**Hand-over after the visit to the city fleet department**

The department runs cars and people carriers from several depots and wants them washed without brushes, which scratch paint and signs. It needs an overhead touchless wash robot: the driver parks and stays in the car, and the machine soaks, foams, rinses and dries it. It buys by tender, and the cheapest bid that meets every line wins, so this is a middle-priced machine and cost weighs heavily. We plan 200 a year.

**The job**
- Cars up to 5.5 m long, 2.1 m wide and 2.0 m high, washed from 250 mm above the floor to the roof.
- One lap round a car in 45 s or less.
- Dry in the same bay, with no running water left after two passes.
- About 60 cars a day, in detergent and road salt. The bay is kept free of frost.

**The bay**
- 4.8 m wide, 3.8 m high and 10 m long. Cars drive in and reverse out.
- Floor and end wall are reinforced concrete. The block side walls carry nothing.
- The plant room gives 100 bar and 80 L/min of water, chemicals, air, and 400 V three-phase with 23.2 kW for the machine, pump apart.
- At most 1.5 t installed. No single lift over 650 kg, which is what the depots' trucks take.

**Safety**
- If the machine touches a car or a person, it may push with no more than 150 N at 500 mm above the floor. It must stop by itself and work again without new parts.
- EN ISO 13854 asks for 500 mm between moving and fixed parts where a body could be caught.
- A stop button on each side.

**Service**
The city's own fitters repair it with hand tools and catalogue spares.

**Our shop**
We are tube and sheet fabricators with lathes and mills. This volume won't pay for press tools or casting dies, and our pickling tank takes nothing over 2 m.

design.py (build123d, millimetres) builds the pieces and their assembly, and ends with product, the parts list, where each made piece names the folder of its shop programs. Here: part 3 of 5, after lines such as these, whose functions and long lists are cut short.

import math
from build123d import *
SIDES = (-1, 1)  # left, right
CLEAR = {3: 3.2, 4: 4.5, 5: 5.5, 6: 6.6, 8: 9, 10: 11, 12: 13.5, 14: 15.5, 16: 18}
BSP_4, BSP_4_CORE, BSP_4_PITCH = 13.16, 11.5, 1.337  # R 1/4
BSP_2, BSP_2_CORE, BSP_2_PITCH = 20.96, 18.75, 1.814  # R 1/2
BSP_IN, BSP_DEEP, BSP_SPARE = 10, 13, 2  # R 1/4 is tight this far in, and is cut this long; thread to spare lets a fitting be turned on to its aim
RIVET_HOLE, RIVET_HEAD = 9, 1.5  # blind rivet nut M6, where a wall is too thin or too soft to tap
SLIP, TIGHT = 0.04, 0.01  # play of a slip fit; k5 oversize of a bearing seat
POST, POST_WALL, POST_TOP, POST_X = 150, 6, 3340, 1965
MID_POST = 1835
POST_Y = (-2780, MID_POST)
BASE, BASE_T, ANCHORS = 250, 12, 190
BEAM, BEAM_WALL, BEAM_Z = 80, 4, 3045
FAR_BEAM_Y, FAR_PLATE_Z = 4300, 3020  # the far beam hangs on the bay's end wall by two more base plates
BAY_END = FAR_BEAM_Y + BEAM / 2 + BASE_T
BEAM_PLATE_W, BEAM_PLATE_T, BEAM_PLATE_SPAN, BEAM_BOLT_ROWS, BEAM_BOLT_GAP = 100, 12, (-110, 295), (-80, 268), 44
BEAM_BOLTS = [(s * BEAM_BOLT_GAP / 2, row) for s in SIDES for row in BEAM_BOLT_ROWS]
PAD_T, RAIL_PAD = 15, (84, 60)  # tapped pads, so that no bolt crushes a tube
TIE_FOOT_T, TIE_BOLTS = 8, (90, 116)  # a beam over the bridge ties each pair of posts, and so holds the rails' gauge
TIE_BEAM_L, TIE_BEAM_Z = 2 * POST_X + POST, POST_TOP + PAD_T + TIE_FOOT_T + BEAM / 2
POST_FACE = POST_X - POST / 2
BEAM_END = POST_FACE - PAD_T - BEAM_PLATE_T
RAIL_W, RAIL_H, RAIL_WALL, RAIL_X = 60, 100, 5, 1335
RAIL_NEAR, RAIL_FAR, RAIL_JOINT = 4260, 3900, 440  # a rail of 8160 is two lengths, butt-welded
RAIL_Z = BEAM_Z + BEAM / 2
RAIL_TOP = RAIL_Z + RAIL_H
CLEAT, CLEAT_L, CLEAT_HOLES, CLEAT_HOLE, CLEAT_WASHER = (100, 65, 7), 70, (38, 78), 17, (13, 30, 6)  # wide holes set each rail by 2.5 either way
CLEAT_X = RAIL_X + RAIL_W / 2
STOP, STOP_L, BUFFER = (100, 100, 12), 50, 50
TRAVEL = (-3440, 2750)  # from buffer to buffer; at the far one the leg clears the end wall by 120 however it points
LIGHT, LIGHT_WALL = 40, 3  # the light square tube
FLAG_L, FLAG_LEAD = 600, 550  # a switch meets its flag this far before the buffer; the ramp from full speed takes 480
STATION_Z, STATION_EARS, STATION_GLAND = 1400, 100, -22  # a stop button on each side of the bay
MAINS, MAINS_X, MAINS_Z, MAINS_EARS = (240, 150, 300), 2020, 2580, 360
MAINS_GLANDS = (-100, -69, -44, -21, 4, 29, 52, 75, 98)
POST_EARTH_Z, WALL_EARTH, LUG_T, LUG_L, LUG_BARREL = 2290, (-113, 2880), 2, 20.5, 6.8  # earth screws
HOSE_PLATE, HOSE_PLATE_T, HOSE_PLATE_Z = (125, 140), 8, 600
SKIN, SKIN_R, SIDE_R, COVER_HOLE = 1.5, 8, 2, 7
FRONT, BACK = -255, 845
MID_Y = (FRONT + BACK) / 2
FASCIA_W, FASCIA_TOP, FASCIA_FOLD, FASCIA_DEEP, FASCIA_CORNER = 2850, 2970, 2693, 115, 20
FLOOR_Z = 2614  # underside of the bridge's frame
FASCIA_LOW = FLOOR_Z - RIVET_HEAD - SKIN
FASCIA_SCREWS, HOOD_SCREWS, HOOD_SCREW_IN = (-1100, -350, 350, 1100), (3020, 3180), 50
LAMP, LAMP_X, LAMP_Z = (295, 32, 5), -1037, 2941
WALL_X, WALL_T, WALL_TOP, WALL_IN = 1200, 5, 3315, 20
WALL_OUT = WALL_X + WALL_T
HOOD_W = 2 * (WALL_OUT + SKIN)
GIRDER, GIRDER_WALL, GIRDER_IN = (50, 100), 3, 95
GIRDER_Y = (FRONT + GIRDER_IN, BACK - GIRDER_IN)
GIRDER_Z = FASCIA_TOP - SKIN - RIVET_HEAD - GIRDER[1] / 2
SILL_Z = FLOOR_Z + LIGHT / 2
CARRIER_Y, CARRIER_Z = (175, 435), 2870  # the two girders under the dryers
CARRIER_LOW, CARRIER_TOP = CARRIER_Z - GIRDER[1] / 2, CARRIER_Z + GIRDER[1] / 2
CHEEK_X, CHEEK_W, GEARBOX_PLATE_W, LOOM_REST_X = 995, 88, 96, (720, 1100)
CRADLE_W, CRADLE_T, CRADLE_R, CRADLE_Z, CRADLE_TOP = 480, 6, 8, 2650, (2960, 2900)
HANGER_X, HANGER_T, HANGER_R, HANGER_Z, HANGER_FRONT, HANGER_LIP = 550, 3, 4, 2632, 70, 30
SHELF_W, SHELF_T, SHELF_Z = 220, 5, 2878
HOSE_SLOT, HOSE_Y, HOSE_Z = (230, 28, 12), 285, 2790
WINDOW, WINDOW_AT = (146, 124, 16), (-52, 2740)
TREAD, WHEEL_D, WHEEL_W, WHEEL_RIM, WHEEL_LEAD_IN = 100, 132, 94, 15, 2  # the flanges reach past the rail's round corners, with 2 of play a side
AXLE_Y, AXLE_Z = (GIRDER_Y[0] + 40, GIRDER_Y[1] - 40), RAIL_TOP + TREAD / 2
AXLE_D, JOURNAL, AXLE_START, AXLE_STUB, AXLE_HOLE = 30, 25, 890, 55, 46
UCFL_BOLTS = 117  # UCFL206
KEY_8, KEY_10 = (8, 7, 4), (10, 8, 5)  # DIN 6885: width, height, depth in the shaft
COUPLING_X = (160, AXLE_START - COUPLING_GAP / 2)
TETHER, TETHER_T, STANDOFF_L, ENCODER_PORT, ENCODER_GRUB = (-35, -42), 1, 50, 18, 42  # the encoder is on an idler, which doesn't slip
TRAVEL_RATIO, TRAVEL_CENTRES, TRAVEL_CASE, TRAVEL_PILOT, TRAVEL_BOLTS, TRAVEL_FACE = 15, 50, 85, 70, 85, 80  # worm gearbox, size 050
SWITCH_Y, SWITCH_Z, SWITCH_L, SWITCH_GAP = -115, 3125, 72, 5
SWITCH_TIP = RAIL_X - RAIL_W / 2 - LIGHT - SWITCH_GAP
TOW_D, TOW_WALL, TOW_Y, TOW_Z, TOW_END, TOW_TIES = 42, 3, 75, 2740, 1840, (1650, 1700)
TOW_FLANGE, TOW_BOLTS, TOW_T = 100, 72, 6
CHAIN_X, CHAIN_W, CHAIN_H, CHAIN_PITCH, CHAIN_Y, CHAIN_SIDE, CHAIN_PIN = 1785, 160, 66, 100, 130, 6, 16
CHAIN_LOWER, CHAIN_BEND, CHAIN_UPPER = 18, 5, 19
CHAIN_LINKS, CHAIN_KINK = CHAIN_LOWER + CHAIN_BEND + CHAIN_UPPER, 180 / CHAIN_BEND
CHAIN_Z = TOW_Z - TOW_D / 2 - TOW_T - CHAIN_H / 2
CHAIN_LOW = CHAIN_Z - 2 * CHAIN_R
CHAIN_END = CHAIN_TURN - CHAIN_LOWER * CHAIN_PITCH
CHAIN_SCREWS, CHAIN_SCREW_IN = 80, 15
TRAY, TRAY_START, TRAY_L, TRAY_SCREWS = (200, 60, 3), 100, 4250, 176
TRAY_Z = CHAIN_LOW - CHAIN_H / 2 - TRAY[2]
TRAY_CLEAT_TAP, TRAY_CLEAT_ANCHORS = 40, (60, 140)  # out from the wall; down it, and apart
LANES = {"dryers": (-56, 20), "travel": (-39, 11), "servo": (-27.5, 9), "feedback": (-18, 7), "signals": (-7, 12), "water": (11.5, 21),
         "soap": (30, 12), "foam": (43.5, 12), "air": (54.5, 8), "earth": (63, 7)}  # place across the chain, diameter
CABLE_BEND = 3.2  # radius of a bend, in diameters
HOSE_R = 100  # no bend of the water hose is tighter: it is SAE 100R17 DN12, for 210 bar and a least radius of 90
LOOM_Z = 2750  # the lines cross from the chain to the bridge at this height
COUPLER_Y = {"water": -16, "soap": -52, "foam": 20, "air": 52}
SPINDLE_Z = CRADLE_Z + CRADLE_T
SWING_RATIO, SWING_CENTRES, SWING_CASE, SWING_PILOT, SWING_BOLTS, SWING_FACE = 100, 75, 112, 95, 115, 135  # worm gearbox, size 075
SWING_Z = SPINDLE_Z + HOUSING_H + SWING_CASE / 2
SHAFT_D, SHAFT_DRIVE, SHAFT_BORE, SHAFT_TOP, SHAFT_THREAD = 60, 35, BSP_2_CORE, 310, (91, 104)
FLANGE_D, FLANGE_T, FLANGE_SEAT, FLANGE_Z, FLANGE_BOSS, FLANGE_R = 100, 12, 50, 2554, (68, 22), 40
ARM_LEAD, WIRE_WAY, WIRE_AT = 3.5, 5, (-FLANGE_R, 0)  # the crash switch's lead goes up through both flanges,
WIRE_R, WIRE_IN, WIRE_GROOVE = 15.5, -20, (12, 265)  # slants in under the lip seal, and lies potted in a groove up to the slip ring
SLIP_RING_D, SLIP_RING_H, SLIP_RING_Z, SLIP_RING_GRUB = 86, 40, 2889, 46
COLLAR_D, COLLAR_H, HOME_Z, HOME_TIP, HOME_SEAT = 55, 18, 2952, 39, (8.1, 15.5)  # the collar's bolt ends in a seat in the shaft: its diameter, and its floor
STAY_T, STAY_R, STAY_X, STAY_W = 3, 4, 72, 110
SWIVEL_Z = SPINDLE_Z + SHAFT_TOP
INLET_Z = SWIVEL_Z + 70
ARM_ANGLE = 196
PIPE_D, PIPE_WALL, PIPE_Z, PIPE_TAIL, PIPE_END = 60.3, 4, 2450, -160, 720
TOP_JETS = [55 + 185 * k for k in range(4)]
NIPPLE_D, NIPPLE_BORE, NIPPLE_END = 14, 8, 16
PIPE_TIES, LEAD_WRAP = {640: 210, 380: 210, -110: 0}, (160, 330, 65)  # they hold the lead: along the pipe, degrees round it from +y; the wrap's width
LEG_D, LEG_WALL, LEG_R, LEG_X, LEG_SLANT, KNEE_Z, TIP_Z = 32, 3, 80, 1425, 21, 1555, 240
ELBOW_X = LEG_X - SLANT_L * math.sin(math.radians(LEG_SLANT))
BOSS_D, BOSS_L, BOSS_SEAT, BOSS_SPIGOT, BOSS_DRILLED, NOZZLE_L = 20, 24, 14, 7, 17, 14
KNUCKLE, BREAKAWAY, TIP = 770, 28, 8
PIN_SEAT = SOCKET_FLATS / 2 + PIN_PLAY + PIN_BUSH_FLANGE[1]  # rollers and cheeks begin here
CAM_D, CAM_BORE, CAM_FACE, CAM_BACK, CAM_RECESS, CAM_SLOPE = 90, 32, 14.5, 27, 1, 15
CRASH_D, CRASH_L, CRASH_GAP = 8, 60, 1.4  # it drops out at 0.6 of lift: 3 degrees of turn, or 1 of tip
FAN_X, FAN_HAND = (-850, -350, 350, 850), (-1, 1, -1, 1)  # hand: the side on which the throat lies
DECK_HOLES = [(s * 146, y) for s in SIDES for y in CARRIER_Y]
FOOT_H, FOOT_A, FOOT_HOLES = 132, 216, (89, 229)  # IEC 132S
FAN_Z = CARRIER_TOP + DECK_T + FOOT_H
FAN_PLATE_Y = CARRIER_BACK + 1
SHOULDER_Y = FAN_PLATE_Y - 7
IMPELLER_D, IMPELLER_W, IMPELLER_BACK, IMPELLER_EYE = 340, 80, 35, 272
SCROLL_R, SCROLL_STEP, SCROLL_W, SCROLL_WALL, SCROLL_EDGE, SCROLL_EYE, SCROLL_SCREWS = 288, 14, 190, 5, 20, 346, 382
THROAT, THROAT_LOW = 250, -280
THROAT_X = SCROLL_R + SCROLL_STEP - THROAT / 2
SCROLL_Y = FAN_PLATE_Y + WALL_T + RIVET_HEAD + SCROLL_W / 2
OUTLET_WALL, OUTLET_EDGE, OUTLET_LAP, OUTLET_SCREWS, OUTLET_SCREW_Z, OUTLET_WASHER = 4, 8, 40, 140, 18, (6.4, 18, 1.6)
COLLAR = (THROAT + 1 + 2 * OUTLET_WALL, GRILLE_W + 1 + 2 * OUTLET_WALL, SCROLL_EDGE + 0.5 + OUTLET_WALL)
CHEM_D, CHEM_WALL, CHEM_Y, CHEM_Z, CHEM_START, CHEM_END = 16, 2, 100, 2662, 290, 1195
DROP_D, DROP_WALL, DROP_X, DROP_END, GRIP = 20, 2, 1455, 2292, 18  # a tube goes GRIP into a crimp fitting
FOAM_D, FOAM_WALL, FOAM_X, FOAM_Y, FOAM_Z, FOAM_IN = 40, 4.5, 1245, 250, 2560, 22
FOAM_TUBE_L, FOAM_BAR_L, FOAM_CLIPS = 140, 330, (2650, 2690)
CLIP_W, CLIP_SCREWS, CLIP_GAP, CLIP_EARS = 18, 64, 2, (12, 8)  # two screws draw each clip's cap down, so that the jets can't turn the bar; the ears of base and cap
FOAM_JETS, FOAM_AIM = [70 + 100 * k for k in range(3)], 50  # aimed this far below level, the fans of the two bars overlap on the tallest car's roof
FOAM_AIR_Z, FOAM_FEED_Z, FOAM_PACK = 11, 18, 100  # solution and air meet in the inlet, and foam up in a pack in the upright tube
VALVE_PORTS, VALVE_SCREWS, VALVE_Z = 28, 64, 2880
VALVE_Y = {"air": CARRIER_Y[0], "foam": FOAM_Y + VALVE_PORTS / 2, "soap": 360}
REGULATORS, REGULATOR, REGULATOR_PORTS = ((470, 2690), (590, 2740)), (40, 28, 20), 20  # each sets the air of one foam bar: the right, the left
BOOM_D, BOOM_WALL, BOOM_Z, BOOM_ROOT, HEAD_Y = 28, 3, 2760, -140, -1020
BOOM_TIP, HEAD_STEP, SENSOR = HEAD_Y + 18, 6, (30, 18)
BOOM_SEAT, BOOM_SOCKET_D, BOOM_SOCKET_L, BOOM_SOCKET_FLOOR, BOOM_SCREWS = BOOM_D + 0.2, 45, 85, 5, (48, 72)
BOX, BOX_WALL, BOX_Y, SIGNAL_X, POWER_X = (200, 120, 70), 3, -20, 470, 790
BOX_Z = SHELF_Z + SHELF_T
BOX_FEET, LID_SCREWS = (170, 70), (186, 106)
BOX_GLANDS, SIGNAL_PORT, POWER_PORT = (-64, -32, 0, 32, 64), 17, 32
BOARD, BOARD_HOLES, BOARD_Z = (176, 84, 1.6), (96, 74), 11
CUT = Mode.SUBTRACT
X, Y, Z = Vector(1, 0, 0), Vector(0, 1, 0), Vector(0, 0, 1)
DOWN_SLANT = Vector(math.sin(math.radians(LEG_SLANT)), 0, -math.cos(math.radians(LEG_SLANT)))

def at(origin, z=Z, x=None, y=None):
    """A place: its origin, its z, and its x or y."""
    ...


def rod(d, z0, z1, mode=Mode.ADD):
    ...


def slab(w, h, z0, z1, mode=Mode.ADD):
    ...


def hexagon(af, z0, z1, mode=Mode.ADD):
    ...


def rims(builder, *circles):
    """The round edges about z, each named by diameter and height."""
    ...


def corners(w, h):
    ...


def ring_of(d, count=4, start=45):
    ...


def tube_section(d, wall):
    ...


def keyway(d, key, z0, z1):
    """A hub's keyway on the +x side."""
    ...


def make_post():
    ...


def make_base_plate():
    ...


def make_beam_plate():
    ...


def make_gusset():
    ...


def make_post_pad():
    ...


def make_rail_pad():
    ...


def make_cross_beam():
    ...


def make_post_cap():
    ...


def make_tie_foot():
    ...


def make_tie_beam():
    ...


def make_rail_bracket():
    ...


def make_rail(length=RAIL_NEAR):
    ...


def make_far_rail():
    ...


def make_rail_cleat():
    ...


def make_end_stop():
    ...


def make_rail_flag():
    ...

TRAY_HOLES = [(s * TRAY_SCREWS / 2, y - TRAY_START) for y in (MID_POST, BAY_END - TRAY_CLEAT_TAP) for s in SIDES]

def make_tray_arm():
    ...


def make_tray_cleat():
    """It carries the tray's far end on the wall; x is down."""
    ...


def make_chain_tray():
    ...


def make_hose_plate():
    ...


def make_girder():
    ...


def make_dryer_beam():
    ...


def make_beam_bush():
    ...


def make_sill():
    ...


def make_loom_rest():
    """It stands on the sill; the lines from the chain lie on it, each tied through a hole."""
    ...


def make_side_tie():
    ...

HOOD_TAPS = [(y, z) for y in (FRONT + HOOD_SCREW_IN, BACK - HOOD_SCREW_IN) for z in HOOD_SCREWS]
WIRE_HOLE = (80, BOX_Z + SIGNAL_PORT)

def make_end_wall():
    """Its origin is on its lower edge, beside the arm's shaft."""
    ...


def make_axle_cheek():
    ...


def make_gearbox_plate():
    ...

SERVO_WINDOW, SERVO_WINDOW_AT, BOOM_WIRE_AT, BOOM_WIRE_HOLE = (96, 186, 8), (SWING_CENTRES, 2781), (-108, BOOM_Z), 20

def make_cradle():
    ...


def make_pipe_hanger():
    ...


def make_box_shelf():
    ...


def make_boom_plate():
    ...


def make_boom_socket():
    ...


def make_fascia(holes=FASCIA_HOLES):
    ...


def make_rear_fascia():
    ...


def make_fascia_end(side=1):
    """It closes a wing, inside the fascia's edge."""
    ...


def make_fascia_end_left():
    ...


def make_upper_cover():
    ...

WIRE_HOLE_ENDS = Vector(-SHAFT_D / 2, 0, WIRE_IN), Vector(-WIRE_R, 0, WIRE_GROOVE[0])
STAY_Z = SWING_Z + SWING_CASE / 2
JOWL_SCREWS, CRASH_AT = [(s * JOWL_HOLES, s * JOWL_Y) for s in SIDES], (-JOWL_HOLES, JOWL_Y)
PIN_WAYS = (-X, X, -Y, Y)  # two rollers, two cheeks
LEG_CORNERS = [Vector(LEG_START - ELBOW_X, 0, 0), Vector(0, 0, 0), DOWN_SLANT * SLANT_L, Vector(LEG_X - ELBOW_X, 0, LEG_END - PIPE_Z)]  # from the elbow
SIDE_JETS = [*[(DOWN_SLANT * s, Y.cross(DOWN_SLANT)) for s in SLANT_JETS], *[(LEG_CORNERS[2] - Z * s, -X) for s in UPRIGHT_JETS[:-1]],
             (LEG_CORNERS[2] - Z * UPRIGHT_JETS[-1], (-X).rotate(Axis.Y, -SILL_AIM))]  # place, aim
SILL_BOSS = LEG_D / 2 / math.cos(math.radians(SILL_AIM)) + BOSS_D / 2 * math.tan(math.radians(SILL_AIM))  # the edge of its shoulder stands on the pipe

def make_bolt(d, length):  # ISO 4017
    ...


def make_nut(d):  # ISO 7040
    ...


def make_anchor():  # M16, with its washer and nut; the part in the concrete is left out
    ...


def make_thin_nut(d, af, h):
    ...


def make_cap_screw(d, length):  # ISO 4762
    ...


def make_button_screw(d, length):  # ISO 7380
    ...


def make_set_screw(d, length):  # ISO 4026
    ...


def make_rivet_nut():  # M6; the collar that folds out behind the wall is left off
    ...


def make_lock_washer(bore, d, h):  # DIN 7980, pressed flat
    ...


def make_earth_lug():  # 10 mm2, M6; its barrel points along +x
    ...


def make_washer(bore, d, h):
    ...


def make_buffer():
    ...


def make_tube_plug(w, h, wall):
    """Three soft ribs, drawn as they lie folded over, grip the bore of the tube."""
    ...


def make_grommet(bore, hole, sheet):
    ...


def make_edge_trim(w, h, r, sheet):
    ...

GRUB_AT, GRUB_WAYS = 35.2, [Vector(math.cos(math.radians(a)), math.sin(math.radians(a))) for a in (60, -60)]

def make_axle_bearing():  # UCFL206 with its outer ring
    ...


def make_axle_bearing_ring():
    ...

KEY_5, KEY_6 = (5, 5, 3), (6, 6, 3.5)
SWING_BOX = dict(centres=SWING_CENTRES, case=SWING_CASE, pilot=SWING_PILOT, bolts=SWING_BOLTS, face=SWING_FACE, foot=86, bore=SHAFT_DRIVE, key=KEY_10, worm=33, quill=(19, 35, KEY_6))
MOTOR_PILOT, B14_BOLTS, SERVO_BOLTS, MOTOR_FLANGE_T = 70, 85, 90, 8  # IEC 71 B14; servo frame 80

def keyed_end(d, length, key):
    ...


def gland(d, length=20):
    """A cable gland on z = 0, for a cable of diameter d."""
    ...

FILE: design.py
# An induction motor has its shaft toward +z from the shoulder at z = 0, and its terminal box on +y.
MOTOR_71 = dict(d=138, length=263, nose=37, lid=112, box=94, cable=LANES["travel"][1], shaft=(14, 30, KEY_5))  # its brake is under the fan cowl
MOTOR_132 = dict(d=258, length=385, nose=36, lid=188, box=120, cable=12, shaft=(38, 80, KEY_10))


def motor_gland(d, nose, lid, box, **_):
    return Vector(box / 2, (lid + d / 2) / 2 - 4, -nose - 0.62 * box)


def make_motor(d, length, nose, lid, box, cable, shaft):
    cowl, port = 0.4 * d - length, motor_gland(d, nose, lid, box)
    with BuildPart() as motor:
        with BuildSketch(Plane.XY.offset(cowl)):
            Circle(0.44 * d)
            with PolarLocations(0.45 * d, 24, 7.5):
                Rectangle(0.1 * d, 0.02 * d)
        extrude(amount=-nose - cowl)
        rod(0.96 * d, -nose - 0.08 * d, -nose)
        rod(d, -length, cowl)
        fillet(rims(motor, (d, -length)), 0.05 * d)
        with GridLocations(0.08 * d, 1, 7, 1):
            slab(0.04 * d, 0.55 * d, -length, 3 - length, CUT)  # air grille
        with Locations(at((0, 0, port.Z), Y)):
            slab(box, box, 0.4 * d, lid)
            slab(box + 4, box + 4, lid - 8, lid)
        with Locations(at(port, X)):
            gland(cable)
        if shaft[0] == 14:
            rod(105, -nose, 0)
            rod(MOTOR_PILOT - SLIP, 0, 2.5)
            with Locations(*ring_of(B14_BOLTS)):
                rod(6, -11, 0, CUT)
        else:
            rod(0.9 * d, -nose, -13)
            rod(0.4 * d, -nose, -1)
            for s in SIDES:
                with Locations(at((s * FOOT_A / 2, -FOOT_H, -sum(FOOT_HOLES) / 2), Y)):
                    with Locations((-s * 12, 0)):
                        slab(58, 176, 0, 16)  # foot
                    with Locations((-s * 31, 0)):
                        slab(20, 176, 0, 68)
                    with GridLocations(1, FOOT_HOLES[1] - FOOT_HOLES[0], 1, 2):
                        rod(12, 0, 16, CUT)
        rod(shaft[0] + 6.1, cowl, 3, CUT)
        rod(0.45 * d + 1, cowl + 9.9, -nose - 19.9, CUT)
    return motor.part


def make_motor_rotor(d, length, nose, shaft, **_):
    cowl = 0.4 * d - length
    with BuildPart() as rotor:
        keyed_end(*shaft)
        rod(shaft[0] + 6, cowl + 1, 0)
        rod(0.45 * d, cowl + 10, -nose - 20)
        if shaft[0] == 38:
            rod(12, shaft[1] - 28, shaft[1], CUT)
    return rotor.part


SERVO_PLUGS = {"servo": (-13, -70), "feedback": (13, -140)}  # across, along


def make_servo():
    """Frame 80, 750 W; its two sockets face -y."""
    with BuildPart() as servo:
        slab(80, 80, -125, 0)
        with Locations(*corners(72, 72)):
            slab(20, 20, -125, -MOTOR_FLANGE_T, CUT)
        slab(52, 76, -155, -125)  # encoder
        rod(MOTOR_PILOT - SLIP, 0, 3)
        with Locations(*ring_of(SERVO_BOLTS)):
            rod(6, -MOTOR_FLANGE_T, 0, CUT)
        for line, (x, z) in SERVO_PLUGS.items():
            with Locations(at((x, 0, z), -Y)):
                rod(20, 30, 62)
                rod(LANES[line][1] + 0.4, 52, 62, CUT)
        rod(22.1, -121, 3, CUT)
        rod(41, -110.1, -19.9, CUT)
    return servo.part


def make_servo_rotor():
    with BuildPart() as rotor:
        keyed_end(*SWING_BOX["quill"])
        rod(22, -120, 0)
        rod(40, -110, -20)
    return rotor.part


def make_encoder():
    """Through-bore encoder; its spring tether lies on z = 0, and its lead leaves toward -y."""
    with BuildPart() as encoder:
        rod(62, TETHER_T, 35)
        with BuildSketch():
            SlotCenterPoint(Vector(TETHER) / 2, TETHER, 16)
            with Locations(TETHER):
                Circle(CLEAR[6] / 2, mode=CUT)
        extrude(amount=TETHER_T)
        with Locations(at((0, 0, ENCODER_PORT), -Y)):
            rod(12, 25, 42)
            rod(5.4, 34, 42, CUT)
        Hole(34.1 / 2)
        rod(50.2, 15.9, 20.1, CUT)
    return encoder.part


def make_encoder_hub():
    with BuildPart() as hub:
        rod(34, 2, 36)
        rod(50, 16, 20)
        rod(38, 36, 48)
        rod(JOURNAL + 0.02, 0, 48, CUT)
        with Locations(at((0, 0, ENCODER_GRUB), Y)):
            rod(6, 0, 20, CUT)
    return hub.part


def make_slip_ring():
    """Its spring tether lies under a stay screw, and its lead leaves toward -y."""
    eye, drop = Vector(ring_of(SWING_BOLTS)[0]), SLIP_RING_Z - STAY_Z - STAY_T
    with BuildPart() as stator:
        rod(SLIP_RING_D, 0, SLIP_RING_H)
        with Locations(at(eye, x=eye)):
            slab(18, 16, -drop, TETHER_T - drop)
            with Locations((TETHER_T / 2 - 9, 0)):
                slab(TETHER_T, 16, -drop, TETHER_T)
            with Locations((-14, 0)):
                slab(10, 16, 0, TETHER_T)
            Hole(CLEAR[8] / 2)
        with Locations(at((0, 0, SLIP_RING_H / 2), -Y)):
            rod(12, 35, 55)
            rod(5.4, 46, 55, CUT)
        Hole(48.1 / 2)
        for z in (4, SLIP_RING_H - 10):
            rod(60.2, z - 0.1, z + 6.1, CUT)
    return stator.part


def make_slip_ring_rotor():
    with BuildPart() as rotor:
        rod(48, 0, SLIP_RING_GRUB + 6)
        for z in (4, SLIP_RING_H - 10):
            rod(60, z, z + 6)  # its bearings
        Hole(SHAFT_DRIVE / 2)
        with Locations(at((0, 0, SLIP_RING_GRUB), X)):
            rod(6, 0, 25, CUT)
    return rotor.part


def make_impeller(hand):
    """A narrow forward-curved wheel; its hub bears on the motor's shoulder."""
    d, long, key = MOTOR_132["shaft"]
    with BuildPart() as wheel:
        rod(70, 0, long + 1)
        rod(IMPELLER_D, IMPELLER_BACK - 5, IMPELLER_BACK)
        with BuildSketch(Plane.XY.offset(IMPELLER_BACK)), PolarLocations(152, 24):
            Rectangle(36, 3, rotation=30 * hand)
        extrude(amount=IMPELLER_W)
        extrude(Pos(0, 0, IMPELLER_BACK + IMPELLER_W) * tube_section(IMPELLER_D, (IMPELLER_D - IMPELLER_EYE) / 2), 5)
        Hole(d / 2 + 0.01)
        keyway(d, key, 0, long + 1)
    return wheel.part


# ======== Bought: water, soap and foam
def make_swivel_body():
    port = INLET_Z - SWIVEL_Z
    with BuildPart() as body:
        rod(56, 16, port + 22)
        with Locations(at((0, 0, port), X)):
            rod(30, 0, STAY_X + 8)
            hexagon(30, STAY_X + 8, STAY_X + 24)
            rod(28, STAY_X + 24, STAY_X + 54)  # the hose's ferrule
            rod(14, 0, STAY_X + 54, CUT)
            rod(LANES["water"][1] + 0.4, STAY_X + 30, STAY_X + 54, CUT)
        rod(24.1, 16, 56, CUT)
        rod(42.1, 23.9, 44.1, CUT)
        rod(15, 16, port + 8, CUT)
        with Locations(at((0, 0, 50), -X)):
            rod(3, 20, 28, CUT)  # weep hole
    return body.part


def make_swivel_rotor():
    with BuildPart() as rotor:
        rod(BSP_2, -14, BSP_SPARE)
        hexagon(27, BSP_SPARE, 12)
        rod(24, BSP_SPARE, 55.9)
        rod(42, 24, 44)  # its bearings
        Hole(7)
    return rotor.part


def make_fan_nozzle(thread=BSP_4, inside=BSP_IN, orifice=1.1):
    with BuildPart() as nozzle:
        rod(thread, -inside, BSP_SPARE)
        hexagon(14, BSP_SPARE, 9)
        rod(12, BSP_SPARE, NOZZLE_L)
        rod(6, -inside, NOZZLE_L - 4, CUT)
        rod(orifice, 0, NOZZLE_L, CUT)
        slab(12, orifice + 0.5, NOZZLE_L - 2, NOZZLE_L, CUT)
    return nozzle.part


def make_pipe_plug():
    with BuildPart() as plug:
        rod(BSP_2, -14, BSP_SPARE)
        hexagon(24, BSP_SPARE, 9)
    return plug.part


def make_elbow(d, reach, seats, bore, start):
    """A square elbow with one leg along +z and one along +x; each seat begins start from the corner."""
    with BuildPart() as elbow:
        Sphere(d / 2 + 0.5)
        for way, seat in zip((Z, X), seats):
            with Locations(at((0, 0, 0), way)):
                rod(d - (0.4 if way == X else 0), 0, reach)
        for way, seat in zip((Z, X), seats):
            with Locations(at((0, 0, 0), way)):
                rod(seat, start, reach, CUT)
                rod(bore - (0.4 if way == X else 0), 0 if way == X else -bore / 2, reach, CUT)
    return elbow.part


def make_bulkhead(thread, inner, outer):
    """A union through a wall: thread and one seat toward -z, the hexagon and the other seat toward +z."""
    with BuildPart() as union:
        rod(thread, -28, 0)
        hexagon(thread + 6, 0, 8)
        rod(outer + 6, 0, 27 + GRIP)
        rod(inner, -28, GRIP - 28, CUT)
        rod(outer, 27, 27 + GRIP, CUT)
        Hole(inner / 2 - 2)
    return union.part


DROP_UNION_L, BEND_LEG = 62, 26


def make_drop_union():
    with BuildPart() as union:
        rod(DROP_D + 5, -GRIP, 8)
        rod(19, 0, DROP_UNION_L)
        hexagon(21, DROP_UNION_L - 16, DROP_UNION_L)
        rod(DROP_D, -GRIP, 0, CUT)
        rod(BSP_4, DROP_UNION_L - 13, DROP_UNION_L, CUT)
        Hole(NIPPLE_BORE / 2)
    return union.part


def make_drop_bend():
    """A 45 degree elbow with two male threads; one leg points up, the other down and toward +x."""
    with BuildPart() as bend:
        Sphere(9)
        for d, mode in ((BSP_4, Mode.ADD), (NIPPLE_BORE, CUT)):
            with Locations(at((0, 0, 0)), at((0, 0, 0), (X - Z).normalized(), x=Y)):
                if mode == Mode.ADD:
                    rod(17, 0, BEND_LEG - BSP_IN)
                rod(d, 0, BEND_LEG, mode)
        Sphere(4.5, mode=CUT)
    return bend.part


def make_soap_nozzle():
    with BuildPart() as nozzle:
        hexagon(22, -BSP_IN, 2)
        rod(38, 2, 26)
        fillet(rims(nozzle, (38, 2), (38, 26)), 6)
        slab(50, 6, 7, 21)  # wings of the bayonet cap
        rod(14, 26, 40)
        rod(BSP_4, -BSP_IN, 3, CUT)
        rod(6, 0, 36, CUT)
        Hole(0.8)
        slab(14, 2, 38, 40, CUT)
    return nozzle.part


def make_foam_elbow():
    with BuildPart() as elbow:
        add(make_elbow(FOAM_D + 6, 48, (FOAM_D + 0.1, FOAM_D + 0.1), FOAM_D - 2 * FOAM_WALL, FOAM_IN))
        for way in (Z, X):
            extrude(at(way * FOAM_IN, way) * tube_section(FOAM_D + 14, 6), 48 - FOAM_IN)  # the sockets' collars
    return elbow.part


def make_foam_cap():
    with BuildPart() as cap:
        rod(FOAM_D + 8, -20, 4)
        rod(FOAM_D + 0.1, -20, 0, CUT)
    return cap.part


def make_foam_inlet():
    """The solution comes in from above, the air from +y."""
    with BuildPart() as inlet:
        add(make_foam_cap())
        hexagon(19, 4, FOAM_FEED_Z + 2)
        rod(17, 4, FOAM_FEED_Z + 16)
        rod(10.4, FOAM_FEED_Z, FOAM_FEED_Z + 16, CUT)
        with Locations(at((0, 0, FOAM_AIR_Z), Y)):
            rod(13, 0, 28)
            rod(LANES["air"][1] + 0.4, 12, 28, CUT)
            rod(4, 0, 28, CUT)
        Hole(4)
    return inlet.part


def make_foam_pack():  # its open cells are drawn as seven passages
    with BuildPart() as pack:
        rod(FOAM_D - 2 * FOAM_WALL + 1, 0, FOAM_PACK)
        with Locations((0, 0), *ring_of(20, 6)):
            Hole(4)
    return pack.part


def clip_half(ear, hole):
    """Half a ring with two ears, above a pipe that lies along y."""
    with BuildPart() as half:
        with BuildSketch(Plane.XZ):
            Circle(FOAM_D / 2 + 4)
            Rectangle(CLIP_SCREWS + 16, CLIP_GAP + 2 * ear)
            Circle(FOAM_D / 2, mode=CUT)
        extrude(amount=CLIP_W / 2, both=True)
        split(bisect_by=Plane.XY.offset(CLIP_GAP / 2))
        with GridLocations(CLIP_SCREWS, 1, 2, 1):
            Hole(hole / 2)
    return half.part


def make_pipe_clip():
    """Its foot is on z = 0, and the pipe lies along y."""
    high = FOAM_X - WALL_OUT
    with BuildPart() as clip:
        slab(30, CLIP_W, 0, high - 10)
        with Locations(at((0, 0, high), Y)):
            rod(FOAM_D, -CLIP_W, CLIP_W, CUT)
        add(at((0, 0, high), -Z) * clip_half(CLIP_EARS[0], 5))
        rod(CLEAR[5], 0, high, CUT)
        rod(12, 6, high, CUT)
    return clip.part


def make_clip_cap():
    return clip_half(CLIP_EARS[1], CLEAR[5])


def make_valve(inlet, outlet):
    """Its foot is on z = 0 and y is up; the inlet faces out, the two outlets down."""
    high = FOAM_X - WALL_OUT
    with BuildPart() as valve:
        slab(VALVE_SCREWS + 14, 30, 0, 4)
        slab(50, 36, 0, high + 18)
        rod(20, 0, high + 38)
        rod(inlet + 0.4, high + 22, high + 38, CUT)
        with Locations(*[at((s * VALVE_PORTS / 2, 0, high), -Y) for s in SIDES]):
            rod(18, 0, 38)
            rod(outlet + 0.4, 22, 38, CUT)
        with GridLocations(VALVE_SCREWS, 1, 2, 1):
            Hole(CLEAR[5] / 2)
    return valve.part


def make_valve_coil():
    with BuildPart() as coil:
        with BuildSketch():
            RectangleRounded(40, 44, 8)
        extrude(amount=46)
        with Locations((0, 0, 46)):
            gland(5, 16)
    return coil.part


def make_air_regulator():
    """Its back is on z = 0 and y is up; its knob faces out, and its two ports up."""
    wide, high, deep = REGULATOR
    with BuildPart() as regulator:
        with BuildSketch():
            RectangleRounded(wide, high, 6)
        extrude(amount=deep)
        rod(22, deep, deep + 6)
        rod(36, deep + 6, deep + 24)
        fillet(rims(regulator, (36, deep + 24)), 4)
        rod(6, 0, 9, CUT)
        with Locations(*[at((s * REGULATOR_PORTS / 2, 0, deep / 2), Y) for s in SIDES]):
            rod(14, 0, high / 2 + 10)
            rod(LANES["air"][1] + 0.4, 8, high, CUT)
    return regulator.part


# ======== Bought: chain and electrics
def chain_ears(y, way, pinned):
    """Two ears round a hinge at y, with their roots on the side that way names: inner ones with pins, or outer ones with eyes."""
    half, root = CHAIN_W / 2, CHAIN_H / 2 + 0.5
    near, far = (half - 2 * CHAIN_SIDE, half - CHAIN_SIDE - 0.1) if pinned else (half - CHAIN_SIDE + 0.1, half)
    with Locations(*[at((0, y, 0), X * s, x=Y * way) for s in SIDES]):
        rod(CHAIN_H, near, far)
        with Locations((root / 2, 0)):
            slab(root, CHAIN_H, near, far)
        with Locations(((root + CHAIN_PITCH / 2) / 2, 0)):
            slab(CHAIN_PITCH / 2 - root, CHAIN_H, half - 2 * CHAIN_SIDE, half)
        if pinned:
            rod(CHAIN_PIN - 0.3, near, half)
        else:
            rod(CHAIN_PIN, near, half, CUT)


def make_chain_link():
    """From its first hinge along +y. The stops that limit its bend are left off"""
    with BuildPart() as link:
        with Locations(*[(0, CHAIN_PITCH / 2, s * (CHAIN_H / 2 - 5)) for s in SIDES]):
            Box(CHAIN_W, 28, 7)  # cross bars
        chain_ears(0, 1, False)
        chain_ears(CHAIN_PITCH, -1, True)
    return link.part


def make_chain_bracket(pinned):
    """The chain leaves it along +y."""
    with BuildPart() as bracket:
        with Locations((0, -CHAIN_PITCH / 4)):
            slab(CHAIN_W - 4 * CHAIN_SIDE - 1, CHAIN_PITCH / 2, CHAIN_H / 2 - 6, CHAIN_H / 2)
        with Locations((0, 8 - CHAIN_PITCH / 2)):
            slab(CHAIN_W, 16, CHAIN_H / 2 - 6, CHAIN_H / 2)
            with GridLocations(12, 1, 11, 1):
                slab(5, 8, 0, CHAIN_H, CUT)  # each line is tied through a slot
        chain_ears(0, -1, pinned)
        with Locations(*[(s * CHAIN_SCREWS / 2, -CHAIN_SCREW_IN) for s in SIDES]):
            rod(CLEAR[6], 0, CHAIN_H, CUT)
    return bracket.part


def make_proximity_switch(d=12, length=SWITCH_L, lead=5):  # its face is the origin
    with BuildPart() as switch:
        rod(d, -length, 0)
        rod(lead + 0.4, -length, 4 - length, CUT)
    return switch.part


def make_ultrasonic_sensor():
    with BuildPart() as sensor:
        rod(44, -5, 0)
        rod(SENSOR[0], 0, SENSOR[1])
        rod(26, -5, -4, CUT)
        rod(5.4, 14, 18, CUT)
    return sensor.part


def make_signal_lamp():
    with BuildPart() as lamp:
        slab(*LAMP[:2], 0, LAMP[2])
        chamfer(lamp.edges().group_by(Axis.Z)[-1], 1.5)
        rod(9.6, -8, 0)
        rod(5.4, -8, -4, CUT)
    return lamp.part


def make_stop_station():
    with BuildPart() as box:
        with BuildSketch():
            RectangleRounded(72, 76, 6)
        extrude(amount=56)
        slab(20, STATION_EARS + 16, 0, 4)
        with GridLocations(1, STATION_EARS, 1, 2):
            Hole(CLEAR[6] / 2)
        with Locations(at((STATION_GLAND, 38, 32), Y)):
            gland(7)
        rod(22.3, 40, 56, CUT)
    return box.part


def make_stop_button():
    with BuildPart() as button:
        rod(22.3, 40, 72)
        rod(40, 72, 86)
        fillet(rims(button, (40, 86)), 6)
    return button.part


MAINS_LINES = ["dryers", "travel", "servo", "feedback", "signals", "earth"]  # then the post's earth lead, and those of the two stop buttons


def make_mains_box():
    """Its back is on z = 0 and y is up. The cabinet's cable plugs into the socket on its side."""
    w, deep, h = MAINS
    with BuildPart() as box:
        slab(w, h, 0, deep - 18)
        slab(w + 4, h + 4, deep - 18, deep)  # door
        slab(w - 3, h - 3, 1.5, deep - 1.5, CUT)
        with Locations((-w / 5, h / 6)):
            slab(34, 34, deep, deep + 8)  # isolator
        with Locations(at((w / 2, 0, deep / 2 - 10), X, x=Y)):
            slab(120, 44, 0, 28)
            slab(104, 34, 8, 28, CUT)
        with Locations((POST_X - MAINS_X, 0)), GridLocations(1, MAINS_EARS, 1, 2):
            slab(40, MAINS_EARS - h, 0, 4)
            rod(CLEAR[6], 0, 4, CUT)
        for x, d in zip(MAINS_GLANDS, [*[LANES[line][1] for line in MAINS_LINES], 7, 7, 7]):
            with Locations(at((x, -h / 2, deep / 2), -Y)):
                gland(d)
    return box.part


def make_terminals(count, pitch, deep, high):
    """A row of feed-through terminals along x, on their rail."""
    with BuildPart() as row:
        slab(count * pitch, deep, 0, high)
        with GridLocations(pitch, deep / 2, count, 2):
            rod(pitch / 2, high - 6, high, CUT)
    return row.part


def make_junction_box(inlet, port, outlet, sides):
    w, d, h = BOX
    with BuildPart() as box:
        with BuildSketch():
            RectangleRounded(w, d, 7)
        extrude(amount=h)
        with BuildSketch(Plane.XY.offset(BOX_WALL)):
            Rectangle(w - 2 * BOX_WALL, d - 2 * BOX_WALL)
            with Locations(*corners(*LID_SCREWS)):
                RectangleRounded(12, 12, 3, mode=CUT)
        extrude(amount=h, mode=CUT)
        with Locations(*corners(*LID_SCREWS)):
            rod(4, h - 12, h, CUT)
        with Locations(*corners(*BOX_FEET)):
            rod(CLEAR[4], 0, BOX_WALL, CUT)
        with Locations(at((w / 2, lane_y(inlet) - BOX_Y, port), X)):
            gland(LANES[inlet][1])
        with Locations(*[at((x, s * d / 2, port), Y * s) for x in BOX_GLANDS for s in sides]):
            gland(outlet, 17)
        if inlet == "signals":
            with Locations(*corners(*BOARD_HOLES)):
                rod(7.5, BOX_WALL, BOARD_Z)
                rod(3, BOX_WALL, BOARD_Z, CUT)
    return box.part


def make_box_lid():
    with BuildPart() as lid:
        with BuildSketch():
            RectangleRounded(*BOX[:2], 7)
            with Locations(*corners(*LID_SCREWS)):
                Circle(CLEAR[4] / 2, mode=CUT)
        extrude(amount=4)
    return lid.part


def make_signal_board():
    """Shares 24 V out to the sensors, valves and lamp, and gathers their leads into one cable."""
    with BuildPart() as board:
        with BuildSketch():
            Rectangle(*BOARD[:2])
            with Locations(*corners(*BOARD_HOLES)):
                Circle(CLEAR[3] / 2, mode=CUT)
        extrude(amount=BOARD[2])
    return board.part


# ======== Cable ways
def chain_slopes(travel=0):
    """How far each link is turned from the lower run; the bend rolls on by half the bridge's travel."""
    return [min(max(k + 0.5 - CHAIN_LOWER - travel / 2 / CHAIN_PITCH, 0), CHAIN_BEND) * CHAIN_KINK for k in range(CHAIN_LINKS)]


def chain_kinks(travel=0):
    slopes = chain_slopes(travel)
    return [b - a for a, b in zip([0, *slopes], slopes)]


def chain_places():
    places, pin = [], Vector(CHAIN_X, CHAIN_END, CHAIN_LOW)
    for slope in chain_slopes():
        places.append(Location(pin, (slope, 0, 0)))
        pin += (Y * CHAIN_PITCH).rotate(Axis.X, slope)
    return places


def lane_y(line):
    """Where a line runs from the chain's moving end to the bridge."""
    return -50 - LANES[line][0]


def run(body, radius, *points):
    """A way through the points on one body: straight, with a bend at each corner."""
    points = [Vector(p) for p in points]
    ways = [(b - a).normalized() for a, b in zip(points, points[1:])]
    through = [(points[0], ways[0])]
    for p, a, b in zip(points[1:], ways, ways[1:]):
        back = radius * math.tan(math.radians(a.get_angle(b)) / 2)
        through += [(p - a * back, a), (p + b * back, b)]
    return [[body, list(p), list(way)] for p, way in [*through, (points[-1], ways[-1])]]


def lead(d, *points, body="bridge", finish="black rubber"):
    return {"d": d, "finish": finish, "through": run(body, CABLE_BEND * d, *points)}


def chain_line(line, *onward, finish="black rubber"):
    """From the post, round the tray's end, through the chain and along the tow arm, then onward on the bridge."""
    across, d = LANES[line]
    x, turn, radius = CHAIN_X + across, TRAY_START - 110, HOSE_R if line == "water" else CABLE_BEND * d
    if line in COUPLER_Y:
        y, low = MID_POST + COUPLER_Y[line], CHAIN_LOW - 220
        start = [(x, y, HOSE_PLATE_Z + HOSE_PLATE_T + 27), (x, y, low)]
    else:
        port, y, low = MAINS_X + MAINS_GLANDS[MAINS_LINES.index(line)], MID_POST - POST / 2 - MAINS[1] / 2, CHAIN_LOW - 140
        start = [(port, y, MAINS_Z - 85), (port, y, low), (port, y - 200, low), (x, y - 600, low)]
    loom = Vector(1480, lane_y(line), LOOM_Z)
    fixed = run("frame", radius, *start, (x, turn, low), (x, turn, CHAIN_LOW), (x, CHAIN_END - CHAIN_PITCH / 2, CHAIN_LOW))
    rolling = [[f"link {k}", list((p * Pos(across, CHAIN_PITCH / 2)).position), list(p.y_axis.direction)] for k, p in enumerate(chain_places(), 1)]
    moving = run("bridge", min(HOSE_R, TOW_Y - loom.Y), (x, CHAIN_Y - CHAIN_SCREW_IN, CHAIN_Z), (x, loom.Y, CHAIN_Z), (1530, loom.Y, LOOM_Z), loom)
    return {"d": d, "finish": finish, "through": fixed + rolling + moving[:-1] + run("bridge", radius, loom, *onward)}


def beside_pipe(x, angle):
    """A point of the lead that lies on the top pipe, in the arm's frame."""
    return X * x + (Y * (PIPE_D + ARM_LEAD + 0.2) / 2).rotate(Axis.X, angle)

def crash_lead(arm):
    """From the switch along the top pipe, with a spare loop round a branch, and up the shaft to the slip ring."""
    (outer, far), (inner, _), (tail, near) = PIPE_TIES.items()
    wrap, low, wide = LEAD_WRAP
    switch, shaft, loop = Vector(KNUCKLE + CAM_FACE - CRASH_GAP - CRASH_L + 3, -CRASH_AT[1], CRASH_AT[0]), Z * (SPINDLE_Z - PIPE_Z), TOP_JETS[1] + 20
    mouth, end = WIRE_HOLE_ENDS
    stretches = [
        (35, switch, switch - X * 35, beside_pipe(outer + 20, far), beside_pipe(inner - 15, far), (inner - 40, -12, -40), (loop + 50, 56, -40), (loop - 40, 54, -40), (loop - 40, 50, 40),
         (loop + 40, 46, 40), (loop + 40, 42, -36), (loop - 25, 32, -36), beside_pipe(wrap + wide / 2 + 12, low), beside_pipe(wrap - wide / 2 - 15, low), (TOP_JETS[0], 40, 14), beside_pipe(-45, near), beside_pipe(tail, near)),
        (CABLE_BEND * ARM_LEAD, beside_pipe(tail, near), beside_pipe(tail - 20, near), (tail - 20, 28, 30), (tail + 10, 0, 42), (*WIRE_AT, 42),
         shaft + mouth + (mouth - end) * (WIRE_AT[0] - mouth.X) / (mouth - end).X, shaft + end, (-WIRE_R, 0, SLIP_RING_Z + SLIP_RING_H / 2 - PIPE_Z))]
    first, second = [run("arm", radius, *[(arm * Pos(Vector(p))).position for p in points]) for radius, *points in stretches]
    first[0][0] = "knuckle"
    return {"d": ARM_LEAD, "finish": "white plastic", "through": first + second[1:]}


if __name__ == "__main__":
    # ---- Places
    posts = [(s, y) for s in SIDES for y in POST_Y]
    supports = [(s, y) for s in SIDES for y in (*POST_Y, FAR_BEAM_Y)]
    bases = [*[Pos(s * POST_X, y, 0) for s, y in posts], *[at((s * (BEAM_END - BASE / 2), BAY_END, FAR_PLATE_Z), -Y) for s in SIDES]]
    tray_cleat = at((CHAIN_X, BAY_END, TRAY_Z), -X, x=-Z)
    beam_ends = [at((s * (POST_FACE - PAD_T), y, BEAM_Z), -X * s, y=-Z) for s, y in posts]
    post_tops = [Pos(s * POST_X, y, POST_TOP) for s, y in posts]
    cleats = [at((s * CLEAT_X, y, RAIL_Z + PAD_T), -Y * s, y=Z) for s, y in supports]
    stops = [at((s * RAIL_X, y + t + e * (TREAD / 2 + BUFFER), RAIL_TOP), X * e, y=Z) for s in SIDES for e, y, t in zip(SIDES, AXLE_Y, TRAVEL)]
    tray = at((CHAIN_X, TRAY_START, TRAY_Z), Y, y=Z)
    couplers = {line: Pos(CHAIN_X + LANES[line][0], MID_POST + y, HOSE_PLATE_Z + HOSE_PLATE_T) for line, y in COUPLER_Y.items()}
    mains = at((MAINS_X, MID_POST - POST / 2, MAINS_Z), -Y)
    stations = [at((-s * POST_X, y - POST / 2, STATION_Z), -Y) for s, y in zip(SIDES, POST_Y)]
    faces = [Pos(0, FRONT, 0), at((0, BACK, 0), x=-X)]
    axles = [at((s * AXLE_START, y, AXLE_Z), X * s) for y in AXLE_Y for s in SIDES]
    bearings = [at((s * x, y, AXLE_Z), X * s * way, x=Z) for y in AXLE_Y for s in SIDES for x, way in ((WALL_OUT, 1), (CHEEK_X, -1))]
    gear_shaft = at((0, AXLE_Y[0], AXLE_Z), X)
    couplings = [gear_shaft * Pos(0, 0, s * x) for x in COUPLING_X for s in SIDES]
    travel_box = at((0, AXLE_Y[0], AXLE_Z), -X)
    travel_motor = at((0, AXLE_Y[0] + TRAVEL_FACE, AXLE_Z - TRAVEL_CENTRES), -Y, y=X)
    encoder = at((CHEEK_X - STANDOFF_L, AXLE_Y[1], AXLE_Z), -X, y=Z)
    switches = [*[at((s * SWITCH_TIP, SWITCH_Y, SWITCH_Z), X * s) for s in SIDES], at((HOME_TIP, 0, HOME_Z), -X)]
    switch_walls = [(SWITCH_TIP - WALL_OUT, WALL_T)] * 2 + [(STAY_X - HOME_TIP - STAY_T, STAY_T)]
    tow = at((WALL_OUT, TOW_Y, TOW_Z), X)
    spindle, servo = Pos(0, 0, SPINDLE_Z), at((SWING_FACE, SWING_CENTRES, SWING_Z), -X, y=Z)
    arm = Location((0, 0, PIPE_Z), (0, 0, ARM_ANGLE))
    hub, knuckle, elbow = arm * Pos(0, 0, FLANGE_Z - PIPE_Z), arm * at((KNUCKLE, 0, 0), X, x=Z), arm * Pos(ELBOW_X, 0, 0)
    shaft, slip_ring = arm * Pos(0, 0, SPINDLE_Z - PIPE_Z), arm * Pos(0, 0, SLIP_RING_Z - PIPE_Z)
    pin_seats = [knuckle * at(way * PIN_SEAT, way) for way in PIN_WAYS]
    bosses = [elbow * at(place + aim * stand, aim, y=Y) for (place, aim), stand in zip(SIDE_JETS, [LEG_D / 2] * 9 + [SILL_BOSS])]
    slant, upright = elbow * at(LEG_CORNERS[2], -DOWN_SLANT, y=Y), elbow * at(LEG_CORNERS[2], -Z)
    fan_motors = [at((x, SHOULDER_Y, FAN_Z), Y, y=Z) for x in FAN_X]
    outlets = [at((x + hand * THROAT_X, SCROLL_Y, FAN_Z + THROAT_LOW), x=X * hand) for x, hand in zip(FAN_X, FAN_HAND)]
    fan_plates, cones = [at((x, FAN_PLATE_Y, FAN_Z), Y, y=Z) for x in FAN_X], [at((x, SCROLL_Y + SCROLL_W / 2 + RIVET_HEAD, FAN_Z), Y, y=Z) for x in FAN_X]
    outlet_screws = [at(p.position + Vector(a * OUTLET_SCREWS / 2, b * COLLAR[1] / 2, OUTLET_SCREW_Z), Y * b) for b in SIDES for p in outlets for a in SIDES]
    scrolls = [at((x, SCROLL_Y, FAN_Z), -Y * hand, y=Z) for x, hand in zip(FAN_X, FAN_HAND)]
    chain_screws = [at((CHAIN_X + s * CHAIN_SCREWS / 2, y - CHAIN_SCREW_IN, z - way * (CHAIN_H / 2 - 6)), Z * way) for y, z, way in ((CHAIN_END, CHAIN_LOW, 1), (CHAIN_Y, CHAIN_Z, -1)) for s in SIDES]
    fascia_screws = [p * at((x, GIRDER_IN, z), way) for p in faces for z, way in ((FASCIA_TOP, Z), (FASCIA_LOW, -Z)) for x in FASCIA_SCREWS]
    earths = [at((POST_X, MID_POST - POST / 2, POST_EARTH_Z), -Y), at((WALL_OUT, *WALL_EARTH), X, x=-Z)]
    soap = [at((0, CHEM_Y, CHEM_Z), x=X * s) for s in SIDES]
    drop_bends = [line * at((DROP_X, 0, DROP_END - DROP_UNION_L - BEND_LEG + BSP_IN - CHEM_Z), x=-X) for line in soap]
    foam = [Pos(s * FOAM_X, FOAM_Y, FOAM_Z) for s in SIDES]
    foam_bars = [p * at((0, FOAM_IN, 0), Y, x=(-X * s).rotate(Axis.Y, -s * FOAM_AIM)) for p, s in zip(foam, SIDES)]
    clips = [at((s * WALL_OUT, FOAM_Y, z), X * s, y=Z) for s in SIDES for z in FOAM_CLIPS]
    clip_caps = [p * Pos(0, 0, FOAM_X - WALL_OUT) for p in clips]
    valves = {line: at((WALL_OUT, y, VALVE_Z), X) for line, y in VALVE_Y.items()}
    boxes = [Pos(x, BOX_Y, BOX_Z) for x in (SIGNAL_X, POWER_X)]

    def each(piece, places):
        return [place * piece for place in places]

    def under(x=0, y=0, z=0):
        """A place that faces down its parent's z."""
        return at((x, y, z), -Z)

    assembly = Compound(children=[
        *each(make_post(), [Pos(s * POST_X, y, BASE_T) for s, y in posts]),  # Post
        *each(make_base_plate(), bases),  # Base plate
        *each(make_anchor(), [*[p * Pos(a, b, BASE_T) for p in bases for a, b in corners(ANCHORS, ANCHORS)], *[tray_cleat * at((TRAY_CLEAT_ANCHORS[0], CLEAT[2], s * TRAY_CLEAT_ANCHORS[1] / 2), Y) for s in SIDES]]),  # Anchor
        *each(make_post_cap(), post_tops),  # Post cap
        *each(make_tie_foot(), [p * Pos(0, 0, PAD_T) for p in post_tops]),  # Tie foot
        *each(make_tie_beam(), [at((0, y, TIE_BEAM_Z), X) for y in POST_Y]),  # Tie beam
        *each(make_tube_plug(BEAM, BEAM, BEAM_WALL), [at((s * TIE_BEAM_L / 2, y, TIE_BEAM_Z), X * s) for s, y in posts]),  # Beam plug
        *each(make_bolt(12, 25), [p * Pos(a, b, PAD_T + TIE_FOOT_T) for p in post_tops for a, b in corners(*TIE_BOLTS)]),  # Tie bolt
        *each(make_post_pad(), [p * Pos(0, 0, -PAD_T) for p in beam_ends]),  # Post pad
        *each(make_beam_plate(), beam_ends),  # Beam plate
        *each(make_gusset(), [p * at((0, BEAM / 2, BEAM_PLATE_T), -X, x=Z) for p in beam_ends]),  # Gusset
        at((-BEAM_END, FAR_BEAM_Y, BEAM_Z), X) * make_cross_beam(),  # Cross beam-1
        *each(make_rail_bracket(), [at((s * BEAM_END, y, BEAM_Z), -X * s, y=Z) for s, y in posts]),  # Rail bracket
        *each(make_bolt(12, 25), [p * Pos(x, y, BEAM_PLATE_T) for p in beam_ends for x, y in BEAM_BOLTS]),  # Post bolt
        *each(make_rail_pad(), [at((s * CLEAT_X, y, RAIL_Z), x=X * s) for s, y in supports]),  # Rail pad
        *each(make_rail(), [at((s * RAIL_X, RAIL_JOINT, RAIL_Z + RAIL_H / 2), -Y) for s in SIDES]),  # Rail
        *each(make_far_rail(), [at((s * RAIL_X, RAIL_JOINT, RAIL_Z + RAIL_H / 2), Y) for s in SIDES]),  # Far rail
        *each(make_rail_cleat(), cleats),  # Rail cleat
        *each(make_washer(*CLEAT_WASHER), [p * at((x, CLEAT[2], 0), Y) for p in cleats for x in CLEAT_HOLES]),  # Rail washer
        *each(make_bolt(12, 25), [p * at((x, CLEAT[2] + CLEAT_WASHER[2], 0), Y) for p in cleats for x in CLEAT_HOLES]),  # Rail bolt
        *each(make_end_stop(), stops),  # End stop
        *each(make_buffer(), [p * at((0, TREAD / 2, 0), -X) for p in stops]),  # Buffer
        *each(make_nut(10), [p * at((STOP[2], TREAD / 2, 0), X) for p in stops]),  # Buffer nut
        *each(make_rail_flag(), [at((s * (RAIL_X - RAIL_W / 2 - LIGHT / 2), SWITCH_Y + t - s * (FLAG_LEAD - FLAG_L / 2), SWITCH_Z), Y) for s, t in zip(SIDES, TRAVEL)]),  # Rail flag
        at((POST_FACE, MID_POST, TRAY_Z - RIVET_HEAD - LIGHT / 2), -X, y=Z) * make_tray_arm(),  # Tray arm-1
        tray_cleat * make_tray_cleat(),  # Tray cleat-1
        tray * make_chain_tray(),  # Chain tray-1
        *each(make_rivet_nut(), [*[p * Pos(0, 0, -SKIN - RIVET_HEAD) for p in fascia_screws], *[tray * at((x, -RIVET_HEAD, z), Y) for x, z in TRAY_HOLES[:2]]]),  # Rivet nut
        *each(make_button_screw(6, 25), [tray * at((x, TRAY[2], z), Y) for x, z in TRAY_HOLES[:2]]),  # Tray screw
        *each(make_button_screw(6, 10), [tray * at((x, TRAY[2], z), Y) for x, z in TRAY_HOLES[2:]]),  # Cleat screw
        at((CHAIN_X, CHAIN_END, CHAIN_LOW), -Z, y=Y) * make_chain_bracket(True),  # Chain fixed end-1
        *each(make_chain_link(), chain_places()),  # Chain link
        Pos(CHAIN_X, CHAIN_Y, CHAIN_Z) * make_chain_bracket(False),  # Chain moving end-1
        *each(make_button_screw(6, 20), chain_screws),  # Chain screw
        *each(make_nut(6), [p * under(z=-6 - t) for p, t in zip(chain_screws, [TRAY[2]] * 2 + [TOW_T] * 2)]),  # Chain nut
        Pos(POST_FACE, MID_POST, HOSE_PLATE_Z) * make_hose_plate(),  # Hose plate-1
        couplers["water"] * make_bulkhead(24, 17, 22.4),  # Water coupler-1
        *each(make_bulkhead(16, 12, 12.4), [couplers["soap"], couplers["foam"]]),  # Soap coupler
        couplers["air"] * make_bulkhead(16, 8, 8.4),  # Air coupler-1
        *each(make_thin_nut(16, 22, 5), [couplers[line] * under(z=-HOSE_PLATE_T) for line in ("soap", "foam", "air")]),  # Coupler nut
        *each(make_thin_nut(24, 30, 6), [couplers["water"] * under(z=-HOSE_PLATE_T), *[line * at((WALL_X, 0, 0), -X) for line in soap]]),  # Union nut
        mains * make_mains_box(),  # Mains box-1
        mains * Pos(0, -60, 1.5) * make_terminals(22, 10, 50, 90),  # Mains terminals-1
        *each(make_stop_station(), stations),  # Stop station
        *each(make_stop_button(), stations),  # Stop button
        *each(make_cap_screw(6, 10), [p * Pos(0, s * ears / 2, 4) for p, ears in zip([*stations, mains * Pos(POST_X - MAINS_X, 0)], (STATION_EARS, STATION_EARS, MAINS_EARS)) for s in SIDES]),  # Post screw
        *each(make_earth_lug(), earths),  # Earth lug
        *each(make_lock_washer(6.1, 9.9, 1.6), [p * Pos(0, 0, LUG_T) for p in earths]),  # Earth washer
        *each(make_cap_screw(6, 20), [p * Pos(0, 0, LUG_T + 1.6) for p in earths]),  # Earth screw
        earths[1] * under(z=-WALL_T) * make_nut(6),  # Earth nut-1

        *each(make_end_wall(), [at((x, 0, FLOOR_Z), X) for x in (-WALL_OUT, WALL_X)]),  # End wall
        *each(make_girder(), [at((0, y, GIRDER_Z), X) for y in GIRDER_Y]),  # Girder
        *each(make_dryer_beam(), [at((0, y, CARRIER_Z), X) for y in CARRIER_Y]),  # Dryer beam
        *each(make_beam_bush(), [under(x + a, y, CARRIER_TOP) for x in FAN_X for a, y in DECK_HOLES]),  # Beam bush
        *each(make_sill(), [at((0, y, SILL_Z), X) for y in GIRDER_Y]),  # Sill
        *each(make_loom_rest(), [at((x, GIRDER_Y[0], FLOOR_Z + LIGHT), X) for x in LOOM_REST_X]),  # Loom rest
        *each(make_side_tie(), [at((s * WALL_X, MID_Y, FLOOR_Z), Y * s, y=Z) for s in SIDES]),  # Side tie
        *each(make_axle_cheek(), [at((s * (CHEEK_X + WALL_T / 2) + e * WALL_T / 2, y, AXLE_Z), -X * e, y=Z) for e, y in zip(SIDES, AXLE_Y) for s in SIDES]),  # Axle cheek
        at((-TRAVEL_CASE / 2 - WALL_T, AXLE_Y[0], AXLE_Z), X) * make_gearbox_plate(),  # Gearbox plate-1
        Pos(0, 0, CRADLE_Z) * make_cradle(),  # Cradle-1
        *each(make_pipe_hanger(), [Pos(s * HANGER_X - HANGER_LIP / 2, 0, HANGER_Z) for s in SIDES]),  # Pipe hanger
        *each(make_box_shelf(), [p * Pos(0, 0, -SHELF_T) for p in boxes]),  # Box shelf
        at((0, GIRDER_Y[0], BOOM_Z), -Y) * make_boom_plate(),  # Boom plate-1
        at((0, BOOM_ROOT + BOOM_SOCKET_FLOOR, BOOM_Z), -Y) * make_boom_socket(),  # Boom socket-1
        at((WALL_X, *WINDOW_AT), X) * make_edge_trim(*WINDOW, WALL_T),  # Edge trim-1
        *each(make_edge_trim(*HOSE_SLOT, WALL_T), [at((x, HOSE_Y, HOSE_Z), X) for x in (-WALL_OUT, WALL_X)]),  # Slot trim
        *each(make_edge_trim(*HOSE_SLOT, HANGER_T), [at((s * HANGER_X - HANGER_LIP / 2, HOSE_Y, HOSE_Z), X) for s in SIDES]),  # Hanger trim
        at((WALL_X, *WIRE_HOLE), X) * make_grommet(22, 30, WALL_T),  # Wall grommet-1
        at((CRADLE_W / 2 - CRADLE_T, *BOOM_WIRE_AT), X) * make_grommet(12, BOOM_WIRE_HOLE, CRADLE_T),  # Cradle grommet-1

        faces[0] * Pos(0, 0, FASCIA_LOW) * make_fascia(),  # Fascia-1
        faces[1] * Pos(0, 0, FASCIA_LOW) * make_rear_fascia(),  # Rear fascia-1
        *each(make_fascia_end(), [p * Pos(FASCIA_W / 2, 0, FASCIA_LOW) for p in faces]),  # Fascia end
        *each(make_fascia_end_left(), [p * Pos(-FASCIA_W / 2, 0, FASCIA_LOW) for p in faces]),  # Fascia end left
        *each(make_upper_cover(), [p * Pos(0, 0, FASCIA_TOP) for p in faces]),  # Upper cover
        *each(make_button_screw(6, 20), fascia_screws),  # Fascia screw
        *each(make_button_screw(5, 8), [at((s * HOOD_W / 2, y, z), X * s) for s in SIDES for y, z in HOOD_TAPS]),  # Cover screw
        at((LAMP_X, FRONT, LAMP_Z), -Y) * make_signal_lamp(),  # Signal lamp-1

        *each(make_axle_bearing(), bearings),  # Axle bearing
        *each(make_axle_bearing_ring(), bearings),  # Axle bearing ring
        *each(make_set_screw(6, 6), [p * at(way * (AXLE_D / 2 + 6) + Z * GRUB_AT, way, x=Z) for p in bearings for way in GRUB_WAYS]),  # Grub screw
        *each(make_bolt(14, 40), [p * Pos(s * UCFL_BOLTS / 2, 0, 14) for p in bearings for s in SIDES]),  # Bearing bolt
        *each(make_nut(14), [p * under(s * UCFL_BOLTS / 2, 0, -WALL_T) for p in bearings for s in SIDES]),  # Bearing nut
